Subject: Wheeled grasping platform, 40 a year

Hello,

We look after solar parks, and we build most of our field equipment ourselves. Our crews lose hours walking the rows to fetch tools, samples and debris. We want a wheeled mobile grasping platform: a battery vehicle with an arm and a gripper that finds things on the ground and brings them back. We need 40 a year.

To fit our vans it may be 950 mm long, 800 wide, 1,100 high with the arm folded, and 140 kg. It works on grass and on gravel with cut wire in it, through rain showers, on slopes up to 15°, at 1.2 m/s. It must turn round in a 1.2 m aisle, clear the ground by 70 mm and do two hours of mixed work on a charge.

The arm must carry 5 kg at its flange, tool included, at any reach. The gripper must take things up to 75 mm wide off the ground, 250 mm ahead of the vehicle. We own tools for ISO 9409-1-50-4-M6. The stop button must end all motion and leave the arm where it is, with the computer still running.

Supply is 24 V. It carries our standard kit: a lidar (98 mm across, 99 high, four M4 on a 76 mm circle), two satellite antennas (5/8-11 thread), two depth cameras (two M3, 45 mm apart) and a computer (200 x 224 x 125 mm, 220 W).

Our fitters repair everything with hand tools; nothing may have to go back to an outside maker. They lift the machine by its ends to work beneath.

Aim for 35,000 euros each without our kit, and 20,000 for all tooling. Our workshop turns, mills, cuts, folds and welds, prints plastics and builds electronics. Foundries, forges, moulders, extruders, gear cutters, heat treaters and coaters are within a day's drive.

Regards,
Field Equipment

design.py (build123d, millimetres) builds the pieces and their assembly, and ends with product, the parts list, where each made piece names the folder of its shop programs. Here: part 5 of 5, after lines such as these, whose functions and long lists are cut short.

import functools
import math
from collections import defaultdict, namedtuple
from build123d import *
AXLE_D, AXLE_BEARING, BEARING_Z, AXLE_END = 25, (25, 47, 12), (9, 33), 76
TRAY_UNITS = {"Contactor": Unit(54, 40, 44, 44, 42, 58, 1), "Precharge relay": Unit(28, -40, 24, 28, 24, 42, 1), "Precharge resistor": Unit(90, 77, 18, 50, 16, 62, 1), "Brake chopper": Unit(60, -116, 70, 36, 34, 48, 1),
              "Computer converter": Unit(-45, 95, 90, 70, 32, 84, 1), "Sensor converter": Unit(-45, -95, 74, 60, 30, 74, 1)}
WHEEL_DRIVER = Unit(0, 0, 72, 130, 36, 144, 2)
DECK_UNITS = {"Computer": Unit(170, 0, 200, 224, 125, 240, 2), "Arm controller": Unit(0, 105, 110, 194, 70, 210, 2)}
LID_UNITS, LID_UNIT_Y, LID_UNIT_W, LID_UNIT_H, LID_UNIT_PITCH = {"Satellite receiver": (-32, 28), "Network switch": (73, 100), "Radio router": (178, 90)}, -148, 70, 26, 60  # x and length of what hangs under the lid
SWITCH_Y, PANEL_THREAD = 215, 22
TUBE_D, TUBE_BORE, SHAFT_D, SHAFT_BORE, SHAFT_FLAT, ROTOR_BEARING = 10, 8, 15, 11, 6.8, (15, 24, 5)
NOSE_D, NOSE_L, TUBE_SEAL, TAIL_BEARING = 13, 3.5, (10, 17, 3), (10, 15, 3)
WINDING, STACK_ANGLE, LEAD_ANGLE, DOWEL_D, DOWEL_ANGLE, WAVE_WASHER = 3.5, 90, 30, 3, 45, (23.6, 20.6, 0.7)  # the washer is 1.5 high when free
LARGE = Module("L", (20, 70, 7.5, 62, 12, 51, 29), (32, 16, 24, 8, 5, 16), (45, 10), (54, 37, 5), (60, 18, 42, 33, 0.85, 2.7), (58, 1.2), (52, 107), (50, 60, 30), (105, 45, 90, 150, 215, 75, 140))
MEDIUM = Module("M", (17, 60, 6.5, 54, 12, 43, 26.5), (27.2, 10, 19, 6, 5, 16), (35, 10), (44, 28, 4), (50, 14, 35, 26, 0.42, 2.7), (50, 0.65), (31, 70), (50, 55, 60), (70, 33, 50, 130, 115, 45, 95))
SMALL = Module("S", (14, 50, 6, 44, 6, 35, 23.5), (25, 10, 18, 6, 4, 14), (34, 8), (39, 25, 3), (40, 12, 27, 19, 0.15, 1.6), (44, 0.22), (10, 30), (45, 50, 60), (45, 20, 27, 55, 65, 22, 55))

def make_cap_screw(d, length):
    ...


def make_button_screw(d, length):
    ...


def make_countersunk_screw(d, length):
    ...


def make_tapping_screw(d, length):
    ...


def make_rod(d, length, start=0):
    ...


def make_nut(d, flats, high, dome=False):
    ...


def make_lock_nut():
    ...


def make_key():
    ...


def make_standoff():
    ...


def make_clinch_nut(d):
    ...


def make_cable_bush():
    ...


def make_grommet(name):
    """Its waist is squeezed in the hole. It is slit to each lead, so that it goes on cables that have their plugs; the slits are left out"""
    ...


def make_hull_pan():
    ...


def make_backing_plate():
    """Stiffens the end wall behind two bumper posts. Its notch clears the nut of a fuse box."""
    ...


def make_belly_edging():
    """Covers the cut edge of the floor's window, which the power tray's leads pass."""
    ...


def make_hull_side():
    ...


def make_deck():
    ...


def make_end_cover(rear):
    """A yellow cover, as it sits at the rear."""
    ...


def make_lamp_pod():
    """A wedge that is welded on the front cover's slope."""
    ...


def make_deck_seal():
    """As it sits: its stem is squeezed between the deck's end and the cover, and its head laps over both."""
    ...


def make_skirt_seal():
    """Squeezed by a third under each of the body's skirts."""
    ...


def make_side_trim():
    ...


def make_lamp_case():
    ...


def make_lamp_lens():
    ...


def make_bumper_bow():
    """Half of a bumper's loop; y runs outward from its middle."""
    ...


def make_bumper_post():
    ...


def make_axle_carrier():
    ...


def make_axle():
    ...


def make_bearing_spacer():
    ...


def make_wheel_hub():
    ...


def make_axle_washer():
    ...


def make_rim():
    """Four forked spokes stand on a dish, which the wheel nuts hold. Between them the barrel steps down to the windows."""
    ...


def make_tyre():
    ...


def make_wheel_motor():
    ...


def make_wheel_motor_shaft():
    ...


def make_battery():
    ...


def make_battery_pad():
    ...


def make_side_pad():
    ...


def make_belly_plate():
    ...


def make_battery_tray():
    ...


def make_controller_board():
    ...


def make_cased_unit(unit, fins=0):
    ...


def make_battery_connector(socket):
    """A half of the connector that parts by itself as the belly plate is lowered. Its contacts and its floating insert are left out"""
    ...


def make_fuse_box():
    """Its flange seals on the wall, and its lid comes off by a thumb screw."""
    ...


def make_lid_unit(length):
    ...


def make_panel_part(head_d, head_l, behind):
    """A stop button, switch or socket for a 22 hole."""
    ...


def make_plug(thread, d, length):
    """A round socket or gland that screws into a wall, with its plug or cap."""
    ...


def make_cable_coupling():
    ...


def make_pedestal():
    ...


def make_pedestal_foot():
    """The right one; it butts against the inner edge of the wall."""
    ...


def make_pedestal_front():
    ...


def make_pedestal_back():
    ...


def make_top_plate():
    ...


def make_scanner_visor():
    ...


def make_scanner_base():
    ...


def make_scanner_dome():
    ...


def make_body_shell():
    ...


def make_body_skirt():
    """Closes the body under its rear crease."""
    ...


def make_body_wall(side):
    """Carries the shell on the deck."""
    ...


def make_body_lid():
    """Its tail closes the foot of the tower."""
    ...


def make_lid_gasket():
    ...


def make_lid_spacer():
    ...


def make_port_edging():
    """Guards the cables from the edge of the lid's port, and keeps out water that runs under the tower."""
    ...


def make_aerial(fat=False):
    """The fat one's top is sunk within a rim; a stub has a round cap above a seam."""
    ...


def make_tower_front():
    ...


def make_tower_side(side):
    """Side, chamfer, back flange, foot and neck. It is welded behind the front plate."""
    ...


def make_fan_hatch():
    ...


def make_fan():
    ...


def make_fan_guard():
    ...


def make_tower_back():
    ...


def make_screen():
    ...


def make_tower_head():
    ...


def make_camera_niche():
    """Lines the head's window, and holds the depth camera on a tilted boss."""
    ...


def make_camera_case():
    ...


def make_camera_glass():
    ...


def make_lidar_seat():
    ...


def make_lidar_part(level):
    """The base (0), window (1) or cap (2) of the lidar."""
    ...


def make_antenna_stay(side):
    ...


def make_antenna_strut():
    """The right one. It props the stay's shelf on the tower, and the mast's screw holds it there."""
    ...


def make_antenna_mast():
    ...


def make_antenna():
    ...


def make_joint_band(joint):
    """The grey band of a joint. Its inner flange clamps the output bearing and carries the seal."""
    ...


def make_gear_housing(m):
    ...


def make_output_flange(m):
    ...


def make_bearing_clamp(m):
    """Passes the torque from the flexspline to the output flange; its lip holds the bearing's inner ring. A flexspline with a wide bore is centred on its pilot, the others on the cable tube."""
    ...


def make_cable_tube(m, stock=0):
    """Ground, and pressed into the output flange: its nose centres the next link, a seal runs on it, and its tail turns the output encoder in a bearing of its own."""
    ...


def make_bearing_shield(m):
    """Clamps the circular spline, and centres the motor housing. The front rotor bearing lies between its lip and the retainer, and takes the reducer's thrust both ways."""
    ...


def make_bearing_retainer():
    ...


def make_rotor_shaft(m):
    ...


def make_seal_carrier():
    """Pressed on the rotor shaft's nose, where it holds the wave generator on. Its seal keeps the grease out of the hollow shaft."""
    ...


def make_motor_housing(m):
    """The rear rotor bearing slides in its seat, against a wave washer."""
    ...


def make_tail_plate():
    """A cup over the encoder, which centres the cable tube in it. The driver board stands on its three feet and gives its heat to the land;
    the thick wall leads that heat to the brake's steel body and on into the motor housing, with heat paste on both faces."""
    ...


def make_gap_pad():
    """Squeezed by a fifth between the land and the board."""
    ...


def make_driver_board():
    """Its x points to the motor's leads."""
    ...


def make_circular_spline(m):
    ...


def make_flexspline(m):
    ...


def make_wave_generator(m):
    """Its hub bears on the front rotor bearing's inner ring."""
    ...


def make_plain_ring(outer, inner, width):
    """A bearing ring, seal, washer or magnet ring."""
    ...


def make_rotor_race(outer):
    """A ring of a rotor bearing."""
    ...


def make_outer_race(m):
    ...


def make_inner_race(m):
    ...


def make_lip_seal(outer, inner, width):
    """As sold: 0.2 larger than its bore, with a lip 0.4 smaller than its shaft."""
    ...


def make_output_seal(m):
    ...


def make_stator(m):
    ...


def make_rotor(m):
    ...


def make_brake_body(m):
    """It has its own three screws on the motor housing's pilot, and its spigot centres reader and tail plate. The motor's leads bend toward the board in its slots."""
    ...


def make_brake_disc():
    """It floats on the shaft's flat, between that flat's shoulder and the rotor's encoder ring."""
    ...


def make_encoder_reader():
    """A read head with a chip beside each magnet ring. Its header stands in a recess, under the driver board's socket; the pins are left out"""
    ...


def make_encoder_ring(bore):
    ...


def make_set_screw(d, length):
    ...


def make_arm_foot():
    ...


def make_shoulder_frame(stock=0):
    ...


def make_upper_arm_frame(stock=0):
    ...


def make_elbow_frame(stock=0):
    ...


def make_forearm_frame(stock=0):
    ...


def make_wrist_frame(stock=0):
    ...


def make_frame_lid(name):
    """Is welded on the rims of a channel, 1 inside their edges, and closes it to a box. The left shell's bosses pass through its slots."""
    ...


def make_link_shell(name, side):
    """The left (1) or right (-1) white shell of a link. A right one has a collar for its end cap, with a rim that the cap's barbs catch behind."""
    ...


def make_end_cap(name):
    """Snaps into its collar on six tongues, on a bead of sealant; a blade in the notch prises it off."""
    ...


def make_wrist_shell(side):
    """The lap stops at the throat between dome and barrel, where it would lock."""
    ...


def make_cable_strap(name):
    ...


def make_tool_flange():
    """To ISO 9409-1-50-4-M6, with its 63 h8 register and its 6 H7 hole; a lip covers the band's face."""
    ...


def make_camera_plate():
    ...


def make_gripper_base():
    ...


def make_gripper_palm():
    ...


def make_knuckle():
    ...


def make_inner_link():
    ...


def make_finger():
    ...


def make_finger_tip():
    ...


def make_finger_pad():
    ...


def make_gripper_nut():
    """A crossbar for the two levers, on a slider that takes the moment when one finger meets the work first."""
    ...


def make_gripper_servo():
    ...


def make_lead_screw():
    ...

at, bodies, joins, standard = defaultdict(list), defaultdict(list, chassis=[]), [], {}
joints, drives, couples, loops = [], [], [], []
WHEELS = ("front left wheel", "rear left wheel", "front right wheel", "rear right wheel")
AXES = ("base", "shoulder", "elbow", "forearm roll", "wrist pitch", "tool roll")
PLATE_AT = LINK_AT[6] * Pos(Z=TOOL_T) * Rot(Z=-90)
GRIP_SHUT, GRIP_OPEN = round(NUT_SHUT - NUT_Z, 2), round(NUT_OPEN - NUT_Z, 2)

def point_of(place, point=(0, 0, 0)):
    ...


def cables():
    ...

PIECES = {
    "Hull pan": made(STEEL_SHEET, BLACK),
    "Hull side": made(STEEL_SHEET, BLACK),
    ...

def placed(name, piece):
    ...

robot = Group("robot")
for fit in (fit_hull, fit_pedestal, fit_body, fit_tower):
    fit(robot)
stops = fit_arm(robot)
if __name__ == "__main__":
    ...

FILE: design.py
    assembly = Compound(children=[
        *placed("Hull pan", make_hull_pan()),  # Hull pan
        *placed("Hull side", make_hull_side()),  # Hull side
        *placed("Backing plate", make_backing_plate()),  # Backing plate
        *placed("Deck", make_deck()),  # Deck
        *placed("Front cover", make_end_cover(rear=False)),  # Front cover
        *placed("Rear cover", make_end_cover(rear=True)),  # Rear cover
        *placed("Lamp pod", make_lamp_pod()),  # Lamp pod
        *placed("Deck seal", make_deck_seal()),  # Deck seal
        *placed("Skirt seal", make_skirt_seal()),  # Skirt seal
        *placed("Belly edging", make_belly_edging()),  # Belly edging
        *placed("Side trim", make_side_trim()),  # Side trim
        *placed("Bumper bow", make_bumper_bow()),  # Bumper bow
        *placed("Bumper post", make_bumper_post()),  # Bumper post
        *placed("Head lamp", make_lamp_case()),  # Head lamp
        *placed("Head lamp lens", make_lamp_lens()),  # Head lamp lens
        *placed("Tail lamp", make_lamp_case()),  # Tail lamp
        *placed("Tail lamp lens", make_lamp_lens()),  # Tail lamp lens
        *placed("Axle carrier", make_axle_carrier()),  # Axle carrier
        *placed("Axle", make_axle()),  # Axle
        *placed("Bearing spacer", make_bearing_spacer()),  # Bearing spacer
        *placed("Wheel hub", make_wheel_hub()),  # Wheel hub
        *placed("Axle washer", make_axle_washer()),  # Axle washer
        *placed("Rim", make_rim()),  # Rim
        *placed("Wheel bearing outer ring", make_plain_ring(AXLE_BEARING[1], 32.6, AXLE_BEARING[2])),  # Wheel bearing outer ring
        *placed("Wheel bearing inner ring", make_plain_ring(32, AXLE_BEARING[0], AXLE_BEARING[2])),  # Wheel bearing inner ring
        *placed("Axle seal", make_lip_seal(AXLE_BEARING[1], 35, 7)),  # Axle seal
        *placed("Axle key", make_key()),  # Axle key
        *placed("Wheel stud", make_rod(10, 30, -30)),  # Wheel stud
        *placed("Wheel washer", make_plain_ring(20, 10.5, 2)),  # Wheel washer
        *placed("Wheel nut", make_nut(10, 16, 8, dome=True)),  # Wheel nut
        *placed("Tyre", make_tyre()),  # Tyre
        *placed("Wheel motor", make_wheel_motor()),  # Wheel motor
        *placed("Wheel motor shaft", make_wheel_motor_shaft()),  # Wheel motor shaft
        *placed("Battery", make_battery()),  # Battery
        *placed("Battery pad", make_battery_pad()),  # Battery pad
        *placed("Battery side pad", make_side_pad()),  # Battery side pad
        *placed("Battery plug", make_battery_connector(socket=False)),  # Battery plug
        *placed("Battery socket", make_battery_connector(socket=True)),  # Battery socket
        *placed("Belly plate", make_belly_plate()),  # Belly plate
        *placed("Battery tray", make_battery_tray()),  # Battery tray
        *placed("Contactor", make_cased_unit(TRAY_UNITS["Contactor"])),  # Contactor
        *placed("Precharge resistor", make_cased_unit(TRAY_UNITS["Precharge resistor"])),  # Precharge resistor
        *placed("Brake chopper", make_cased_unit(TRAY_UNITS["Brake chopper"], 5)),  # Brake chopper
        *placed("Precharge relay", make_cased_unit(TRAY_UNITS["Precharge relay"])),  # Precharge relay
        *placed("Main fuse", make_fuse_box()),  # Main fuse
        *placed("Drive fuses", make_fuse_box()),  # Drive fuses
        *placed("Supply fuses", make_fuse_box()),  # Supply fuses
        *placed("Computer converter", make_cased_unit(TRAY_UNITS["Computer converter"], 6)),  # Computer converter
        *placed("Sensor converter", make_cased_unit(TRAY_UNITS["Sensor converter"], 5)),  # Sensor converter
        *placed("Wheel driver", make_cased_unit(WHEEL_DRIVER, 5)),  # Wheel driver
        *placed("Controller board", make_controller_board()),  # Controller board
        *placed("Standoff", make_standoff()),  # Standoff
        *placed("Main switch", make_panel_part(30, 22, 45)),  # Main switch
        *placed("Charging socket", make_panel_part(26, 16, 30)),  # Charging socket
        *placed("Stop button", make_panel_part(40, 30, 40)),  # Stop button
        *placed("Panel nut", make_nut(PANEL_THREAD, 27, 4)),  # Panel nut
        *placed("Lock nut", make_lock_nut()),  # Lock nut
        *placed("Pedestal", make_pedestal()),  # Pedestal
        *placed("Pedestal front", make_pedestal_front()),  # Pedestal front
        *placed("Pedestal back", make_pedestal_back()),  # Pedestal back
        *placed("Pedestal foot", make_pedestal_foot()),  # Pedestal foot
        *placed("Top plate", make_top_plate()),  # Top plate
        *placed("Scanner visor", make_scanner_visor()),  # Scanner visor
        *placed("Planar lidar", make_scanner_base()),  # Planar lidar
        *placed("Planar lidar dome", make_scanner_dome()),  # Planar lidar dome
        *placed("Body shell", make_body_shell()),  # Body shell
        *placed("Left body wall", make_body_wall(-1)),  # Left body wall
        *placed("Right body wall", make_body_wall(1)),  # Right body wall
        *placed("Body skirt", make_body_skirt()),  # Body skirt
        *placed("Cable coupling", make_cable_coupling()),  # Cable coupling
        *placed("Body lid", make_body_lid()),  # Body lid
        *placed("Lid gasket", make_lid_gasket()),  # Lid gasket
        *placed("Lid spacer", make_lid_spacer()),  # Lid spacer
        *placed("Computer", make_cased_unit(DECK_UNITS["Computer"], 14)),  # Computer
        *placed("Arm controller", make_cased_unit(DECK_UNITS["Arm controller"], 8)),  # Arm controller
        *placed("Satellite receiver", make_lid_unit(LID_UNITS["Satellite receiver"][1])),  # Satellite receiver
        *placed("Network switch", make_lid_unit(LID_UNITS["Network switch"][1])),  # Network switch
        *placed("Radio router", make_lid_unit(LID_UNITS["Radio router"][1])),  # Radio router
        *placed("Cable bush", make_cable_bush()),  # Cable bush
        *placed("Lid grommet", make_grommet("Lid grommet")),  # Lid grommet
        *placed("Aerial grommet", make_grommet("Aerial grommet")),  # Aerial grommet
        *placed("Antenna grommet", make_grommet("Antenna grommet")),  # Antenna grommet
        *placed("Sensor grommet", make_grommet("Sensor grommet")),  # Sensor grommet
        *placed("Deck grommet", make_grommet("Deck grommet")),  # Deck grommet
        *placed("Port edging", make_port_edging()),  # Port edging
        *placed("Stub aerial", make_aerial()),  # Stub aerial
        *placed("Cellular aerial", make_aerial(fat=True)),  # Cellular aerial
        *placed("Aerial nut", make_nut(8, 13, 4)),  # Aerial nut
        *placed("Tower front", make_tower_front()),  # Tower front
        *placed("Left tower side", make_tower_side(-1)),  # Left tower side
        *placed("Right tower side", make_tower_side(1)),  # Right tower side
        *placed("Fan hatch", make_fan_hatch()),  # Fan hatch
        *placed("Fan", make_fan()),  # Fan
        *placed("Fan guard", make_fan_guard()),  # Fan guard
        *placed("Tower back", make_tower_back()),  # Tower back
        *placed("Screen", make_screen()),  # Screen
        *placed("Tower head", make_tower_head()),  # Tower head
        *placed("Camera niche", make_camera_niche()),  # Camera niche
        *placed("Depth camera", make_camera_case()),  # Depth camera
        *placed("Depth camera glass", make_camera_glass()),  # Depth camera glass
        *placed("Lidar seat", make_lidar_seat()),  # Lidar seat
        *placed("Lidar", make_lidar_part(0)),  # Lidar
        *placed("Lidar window", make_lidar_part(1)),  # Lidar window
        *placed("Lidar cap", make_lidar_part(2)),  # Lidar cap
        *placed("Left antenna stay", make_antenna_stay(-1)),  # Left antenna stay
        *placed("Right antenna stay", make_antenna_stay(1)),  # Right antenna stay
        *placed("Antenna strut", make_antenna_strut()),  # Antenna strut
        *placed("Antenna mast", make_antenna_mast()),  # Antenna mast
        *placed("Satellite antenna", make_antenna()),  # Satellite antenna
        *placed("Arm foot", make_arm_foot()),  # Arm foot
        *placed("Arm plug", make_plug(12, 17, 40)),  # Arm plug
        *placed("Arm signal plug", make_plug(12, 15, 40)),  # Arm signal plug
        *placed("Joint band 1", make_joint_band(0)),  # Joint band 1
        *placed("Joint band 2", make_joint_band(1)),  # Joint band 2
        *placed("Joint band 3", make_joint_band(2)),  # Joint band 3
        *placed("Joint band 4", make_joint_band(3)),  # Joint band 4
        *placed("Joint band 5", make_joint_band(4)),  # Joint band 5
        *placed("Joint band 6", make_joint_band(5)),  # Joint band 6
        *placed("L gear housing", make_gear_housing(LARGE)),  # L gear housing
        *placed("L output flange", make_output_flange(LARGE)),  # L output flange
        *placed("L bearing clamp", make_bearing_clamp(LARGE)),  # L bearing clamp
        *placed("L cable tube", make_cable_tube(LARGE)),  # L cable tube
        *placed("L bearing shield", make_bearing_shield(LARGE)),  # L bearing shield
        *placed("L rotor shaft", make_rotor_shaft(LARGE)),  # L rotor shaft
        *placed("L motor housing", make_motor_housing(LARGE)),  # L motor housing
        *placed("L circular spline", make_circular_spline(LARGE)),  # L circular spline
        *placed("L flexspline", make_flexspline(LARGE)),  # L flexspline
        *placed("L wave generator", make_wave_generator(LARGE)),  # L wave generator
        *placed("L motor stator", make_stator(LARGE)),  # L motor stator
        *placed("L motor rotor", make_rotor(LARGE)),  # L motor rotor
        *placed("L output bearing outer ring", make_outer_race(LARGE)),  # L output bearing outer ring
        *placed("L output bearing inner ring", make_inner_race(LARGE)),  # L output bearing inner ring
        *placed("L output seal", make_output_seal(LARGE)),  # L output seal
        *placed("L brake", make_brake_body(LARGE)),  # L brake
        *placed("L brake disc", make_brake_disc()),  # L brake disc
        *placed("M gear housing", make_gear_housing(MEDIUM)),  # M gear housing
        *placed("M output flange", make_output_flange(MEDIUM)),  # M output flange
        *placed("M bearing clamp", make_bearing_clamp(MEDIUM)),  # M bearing clamp
        *placed("M cable tube", make_cable_tube(MEDIUM)),  # M cable tube
        *placed("M bearing shield", make_bearing_shield(MEDIUM)),  # M bearing shield
        *placed("M rotor shaft", make_rotor_shaft(MEDIUM)),  # M rotor shaft
        *placed("M motor housing", make_motor_housing(MEDIUM)),  # M motor housing
        *placed("M circular spline", make_circular_spline(MEDIUM)),  # M circular spline
        *placed("M flexspline", make_flexspline(MEDIUM)),  # M flexspline
        *placed("M wave generator", make_wave_generator(MEDIUM)),  # M wave generator
        *placed("M motor stator", make_stator(MEDIUM)),  # M motor stator
        *placed("M motor rotor", make_rotor(MEDIUM)),  # M motor rotor
        *placed("M output bearing outer ring", make_outer_race(MEDIUM)),  # M output bearing outer ring
        *placed("M output bearing inner ring", make_inner_race(MEDIUM)),  # M output bearing inner ring
        *placed("M output seal", make_output_seal(MEDIUM)),  # M output seal
        *placed("M brake", make_brake_body(MEDIUM)),  # M brake
        *placed("M brake disc", make_brake_disc()),  # M brake disc
        *placed("S gear housing", make_gear_housing(SMALL)),  # S gear housing
        *placed("S output flange", make_output_flange(SMALL)),  # S output flange
        *placed("S bearing clamp", make_bearing_clamp(SMALL)),  # S bearing clamp
        *placed("S cable tube", make_cable_tube(SMALL)),  # S cable tube
        *placed("S bearing shield", make_bearing_shield(SMALL)),  # S bearing shield
        *placed("S rotor shaft", make_rotor_shaft(SMALL)),  # S rotor shaft
        *placed("S motor housing", make_motor_housing(SMALL)),  # S motor housing
        *placed("S circular spline", make_circular_spline(SMALL)),  # S circular spline
        *placed("S flexspline", make_flexspline(SMALL)),  # S flexspline
        *placed("S wave generator", make_wave_generator(SMALL)),  # S wave generator
        *placed("S motor stator", make_stator(SMALL)),  # S motor stator
        *placed("S motor rotor", make_rotor(SMALL)),  # S motor rotor
        *placed("S output bearing outer ring", make_outer_race(SMALL)),  # S output bearing outer ring
        *placed("S output bearing inner ring", make_inner_race(SMALL)),  # S output bearing inner ring
        *placed("S output seal", make_output_seal(SMALL)),  # S output seal
        *placed("S brake", make_brake_body(SMALL)),  # S brake
        *placed("S brake disc", make_brake_disc()),  # S brake disc
        *placed("Rotor bearing outer ring", make_rotor_race(outer=True)),  # Rotor bearing outer ring
        *placed("Rotor bearing inner ring", make_rotor_race(outer=False)),  # Rotor bearing inner ring
        *placed("Wave washer", make_plain_ring(*WAVE_WASHER)),  # Wave washer
        *placed("Bearing retainer", make_bearing_retainer()),  # Bearing retainer
        *placed("Seal carrier", make_seal_carrier()),  # Seal carrier
        *placed("Tube seal", make_lip_seal(TUBE_SEAL[1], TUBE_SEAL[0], TUBE_SEAL[2])),  # Tube seal
        *placed("Tail plate", make_tail_plate()),  # Tail plate
        *placed("Tail bearing outer ring", make_plain_ring(TAIL_BEARING[1], 13.4, TAIL_BEARING[2])),  # Tail bearing outer ring
        *placed("Tail bearing inner ring", make_plain_ring(12.8, TAIL_BEARING[0], TAIL_BEARING[2])),  # Tail bearing inner ring
        *placed("Gap pad", make_gap_pad()),  # Gap pad
        *placed("Encoder reader", make_encoder_reader()),  # Encoder reader
        *placed("Rotor encoder ring", make_encoder_ring(SHAFT_D)),  # Rotor encoder ring
        *placed("Output encoder ring", make_encoder_ring(TUBE_D)),  # Output encoder ring
        *placed("Set screw M2x5", make_set_screw(2, 5)),  # Set screw M2x5
        *placed("Set screw M2x6", make_set_screw(2, 6)),  # Set screw M2x6
        *placed("Driver board", make_driver_board()),  # Driver board
        *placed("Shoulder frame", make_shoulder_frame()),  # Shoulder frame
        *placed("Shoulder left shell", make_link_shell("Shoulder", 1)),  # Shoulder left shell
        *placed("Shoulder right shell", make_link_shell("Shoulder", -1)),  # Shoulder right shell
        *placed("Upper arm frame", make_upper_arm_frame()),  # Upper arm frame
        *placed("Upper arm left shell", make_link_shell("Upper arm", 1)),  # Upper arm left shell
        *placed("Upper arm right shell", make_link_shell("Upper arm", -1)),  # Upper arm right shell
        *placed("Elbow frame", make_elbow_frame()),  # Elbow frame
        *placed("Elbow left shell", make_link_shell("Elbow", 1)),  # Elbow left shell
        *placed("Elbow right shell", make_link_shell("Elbow", -1)),  # Elbow right shell
        *placed("Forearm frame", make_forearm_frame()),  # Forearm frame
        *placed("Forearm left shell", make_link_shell("Forearm", 1)),  # Forearm left shell
        *placed("Forearm right shell", make_link_shell("Forearm", -1)),  # Forearm right shell
        *placed("Wrist frame", make_wrist_frame()),  # Wrist frame
        *placed("Wrist left shell", make_wrist_shell(1)),  # Wrist left shell
        *placed("Wrist right shell", make_wrist_shell(-1)),  # Wrist right shell
        *placed("Upper arm frame lid", make_frame_lid("Upper arm")),  # Upper arm frame lid
        *placed("Elbow frame lid", make_frame_lid("Elbow")),  # Elbow frame lid
        *placed("Forearm frame lid", make_frame_lid("Forearm")),  # Forearm frame lid
        *placed("Shoulder cap", make_end_cap("Shoulder")),  # Shoulder cap
        *placed("Upper arm cap", make_end_cap("Upper arm")),  # Upper arm cap
        *placed("Forearm cap", make_end_cap("Forearm")),  # Forearm cap
        *placed("Shell screw", make_tapping_screw(2.9, 19)),  # Shell screw
        *placed("Upper arm strap", make_cable_strap("Upper arm")),  # Upper arm strap
        *placed("Forearm strap", make_cable_strap("Forearm")),  # Forearm strap
        *placed("Tool flange", make_tool_flange()),  # Tool flange
        *placed("Tool socket", make_plug(8, 11, 4)),  # Tool socket
        *placed("Gripper gland", make_plug(8, 11, 10)),  # Gripper gland
        *placed("Camera plate", make_camera_plate()),  # Camera plate
        *placed("Gripper base", make_gripper_base()),  # Gripper base
        *placed("Gripper palm", make_gripper_palm()),  # Gripper palm
        *placed("Knuckle", make_knuckle()),  # Knuckle
        *placed("Inner link", make_inner_link()),  # Inner link
        *placed("Finger", make_finger()),  # Finger
        *placed("Finger tip", make_finger_tip()),  # Finger tip
        *placed("Finger pad", make_finger_pad()),  # Finger pad
        *placed("Gripper nut", make_gripper_nut()),  # Gripper nut
        *placed("Gripper servo", make_gripper_servo()),  # Gripper servo
        *placed("Gripper lead screw", make_lead_screw()),  # Gripper lead screw
        *placed("Button screw M3x6", make_button_screw(3, 6)),  # Button screw M3x6
        *placed("Button screw M3x10", make_button_screw(3, 10)),  # Button screw M3x10
        *placed("Button screw M3x12", make_button_screw(3, 12)),  # Button screw M3x12
        *placed("Button screw M3x20", make_button_screw(3, 20)),  # Button screw M3x20
        *placed("Button screw M4x6", make_button_screw(4, 6)),  # Button screw M4x6
        *placed("Button screw M4x8", make_button_screw(4, 8)),  # Button screw M4x8
        *placed("Button screw M4x10", make_button_screw(4, 10)),  # Button screw M4x10
        *placed("Button screw M4x12", make_button_screw(4, 12)),  # Button screw M4x12
        *placed("Button screw M5x8", make_button_screw(5, 8)),  # Button screw M5x8
        *placed("Button screw M5x16", make_button_screw(5, 16)),  # Button screw M5x16
        *placed("Cap screw M2x8", make_cap_screw(2, 8)),  # Cap screw M2x8
        *placed("Cap screw M2.5x5", make_cap_screw(2.5, 5)),  # Cap screw M2.5x5
        *placed("Cap screw M2.5x10", make_cap_screw(2.5, 10)),  # Cap screw M2.5x10
        *placed("Cap screw M3x10", make_cap_screw(3, 10)),  # Cap screw M3x10
        *placed("Cap screw M3x12", make_cap_screw(3, 12)),  # Cap screw M3x12
        *placed("Cap screw M3x14", make_cap_screw(3, 14)),  # Cap screw M3x14
        *placed("Cap screw M3x45", make_cap_screw(3, 45)),  # Cap screw M3x45
        *placed("Cap screw M3x50", make_cap_screw(3, 50)),  # Cap screw M3x50
        *placed("Cap screw M3x55", make_cap_screw(3, 55)),  # Cap screw M3x55
        *placed("Cap screw M3x60", make_cap_screw(3, 60)),  # Cap screw M3x60
        *placed("Cap screw M4x14", make_cap_screw(4, 14)),  # Cap screw M4x14
        *placed("Cap screw M4x40", make_cap_screw(4, 40)),  # Cap screw M4x40
        *placed("Cap screw M5x12", make_cap_screw(5, 12)),  # Cap screw M5x12
        *placed("Cap screw M5x14", make_cap_screw(5, 14)),  # Cap screw M5x14
        *placed("Cap screw M5x16", make_cap_screw(5, 16)),  # Cap screw M5x16
        *placed("Cap screw M6x12", make_cap_screw(6, 12)),  # Cap screw M6x12
        *placed("Cap screw M6x20", make_cap_screw(6, 20)),  # Cap screw M6x20
        *placed("Cap screw M8x16", make_cap_screw(8, 16)),  # Cap screw M8x16
        *placed("Cap screw M8x20", make_cap_screw(8, 20)),  # Cap screw M8x20
        *placed("Countersunk screw M2x4", make_countersunk_screw(2, 4)),  # Countersunk screw M2x4
        *placed("Countersunk screw M2x6", make_countersunk_screw(2, 6)),  # Countersunk screw M2x6
        *placed("Clinch nut M3", make_clinch_nut(3)),  # Clinch nut M3
        *placed("Clinch nut M4", make_clinch_nut(4)),  # Clinch nut M4
        *placed("Clinch nut M5", make_clinch_nut(5)),  # Clinch nut M5
        *placed("Dowel 3x8", make_rod(3, 8)),  # Dowel 3x8
        *placed("Dowel 3x16", make_rod(3, 16)),  # Dowel 3x16
        *placed("Dowel 4x10", make_rod(4, 10)),  # Dowel 4x10
        *placed("Dowel 4x18", make_rod(4, 18)),  # Dowel 4x18
        *placed("Dowel 4x28", make_rod(4, 28)),  # Dowel 4x28
        *placed("Dowel 4x40", make_rod(4, 40)),  # Dowel 4x40
        *placed("Dowel 5x10", make_rod(5, 10)),  # Dowel 5x10
        *placed("Dowel 6x18", make_rod(6, 18)),  # Dowel 6x18
    ])
    product = {
        "name": "Wheeled mobile grasping platform",
        "yearly": 40,
        "pieces": {**{name: piece if "bought" in piece else {"folder": name.lower().replace(" ", "_"), **piece} for name, piece in PIECES.items()}, **{name: {"bought": code} for name, code in standard.items()}},
        "bodies": dict(bodies),
        # Screws and studs go in with thread-locking compound, and those of the joints are of grade 12.9
        "joins": joins,
        # The ranges are the bare arm's, whose harness twists in the hollow shafts. The arm controller keeps the links off each other and the tower, and to about half a turn each way with the outer cables on
        "joints": joints,
        "stops": stops,
        "loops": loops,
        "couples": couples,
        "drives": drives,
        # Gripper and camera take about 1.2 kg of the payload. Stretched out level, the arm holds 3.5 kg for good, and the full 5 kg for as long as its thermistors allow
        "tools": [{"on": "Tool flange-1", "at": point_of(PLATE_AT), "payload_kg": 5}],
        "rolls": {"along": [-1, 0, 0], "wheels": [[wheel, f"Tyre-{k + 1}"] for k, wheel in enumerate(WHEELS)]},
        # 24 V: battery (50 Ah, 100 A peak, fused inside) > drawer connector > fuse 100 A > main switch, by 16 mm2 leads. The charging socket (20 A) goes through the same connector to the
        # battery's own fused port. The battery's leads stay on the power tray, and the connector parts in the first 10 mm of lowering it, so no live lead passes the floor's edge.
        # Behind two contactors in series, the drive fuses: 50 A for each wheel driver (motor, encoder and brake in one cable a wheel), 20 A for the arm controller, and 30 A for the
        # chopper, which takes what braking drives give back. The precharge resistor and its relay lie in series across the second contactor; the relay opens once that has closed.
        # Ahead of them, the supply fuses: 15 A for the 19 V converter (computer), 7.5 A for the 12 V one (network switch), 5 A for the controller board (3.3 V, 0.6 A, and the release line).
        # That board talks RS-232 to the computer and CAN to the wheel drivers. It switches the lamps and both contactors' coils, each in series with one contact of the stop button, and
        # the precharge relay's coil, in series with both. It reads the contactors' mirror contacts and the release line.
        # Release line (24 V, 2.1 A, fused 3 A): from the battery's side through two relays in series, one beside each contactor's coil. It alone feeds all ten brakes, the wheel drivers'
        # safe-torque-off inputs (in their bus cable) and the joints' gate enables (wired straight through the arm controller, then in the arm's bus cable). Either contact of the stop
        # button drops it, so the bridges go dead and the brakes close without software, whatever overrunning motors put on the drive bus.
        # The switch feeds both lidars and the router through their network leads; the computer feeds screen, fans, satellite receiver and both depth cameras.
        # Arm: power (24 V, which the arm controller holds to 12 A, and to 20 A for a moment) comes by the foot's L-coded plug, CAN and release by the A-coded one; neither fits the other's
        # socket. Two 1.5 mm2 PTFE cores with ring lugs and a bus cable (a twisted pair and the release core) with a 5 mm plug, which all pass the 8 mm hollow shafts, run from driver
        # board to driver board. The last board feeds the tool socket through a 2 A fuse.
        # Each board drives its motor (11 A at a large joint's rated torque and 23 A for 2 s, by 1.5 mm2 leads), measures that current both ways, switches its brake (0.3 A to lift, one
        # joint after the other, then 0.15 A), reads thermistors in the motor and at its bridges, and makes 3.3 V and the 5 V (0.6 A) for the encoder that its underside is plugged on.
        # The gripper's servo (24 V 2 A, RS-485) and the wrist camera have cables outside the arm, through two straps.
        # The cameras have angled plugs; the lugs and their screws are left out
        # The other leads of the power tray have plugs and slack enough to lower it; plugs and slack are left out
        "cables": cables(),
        "order": robot.steps,
        "show": [
            {"move": {"roll": 400}, "seconds": 1.2},
            {"move": {"base": 38, "shoulder": 95, "elbow": -70, "forearm roll": -22, "wrist pitch": -85, "tool roll": -35, "grip": GRIP_OPEN}, "seconds": 1.6},
            {"move": {"grip": GRIP_SHUT + 1}, "seconds": 0.7},
            {"move": {"base": -50, "shoulder": 75, "elbow": -35, "wrist pitch": -20, "tool roll": 40}, "seconds": 1.3},
            {"move": {"grip": 0}, "seconds": 0.5},
            {"move": {"roll": 0, **dict.fromkeys(AXES, 0)}, "seconds": 1.4},
        ],
        "spec": {"grams": 115000, "volts": 24},  # the mass is an estimate
    }
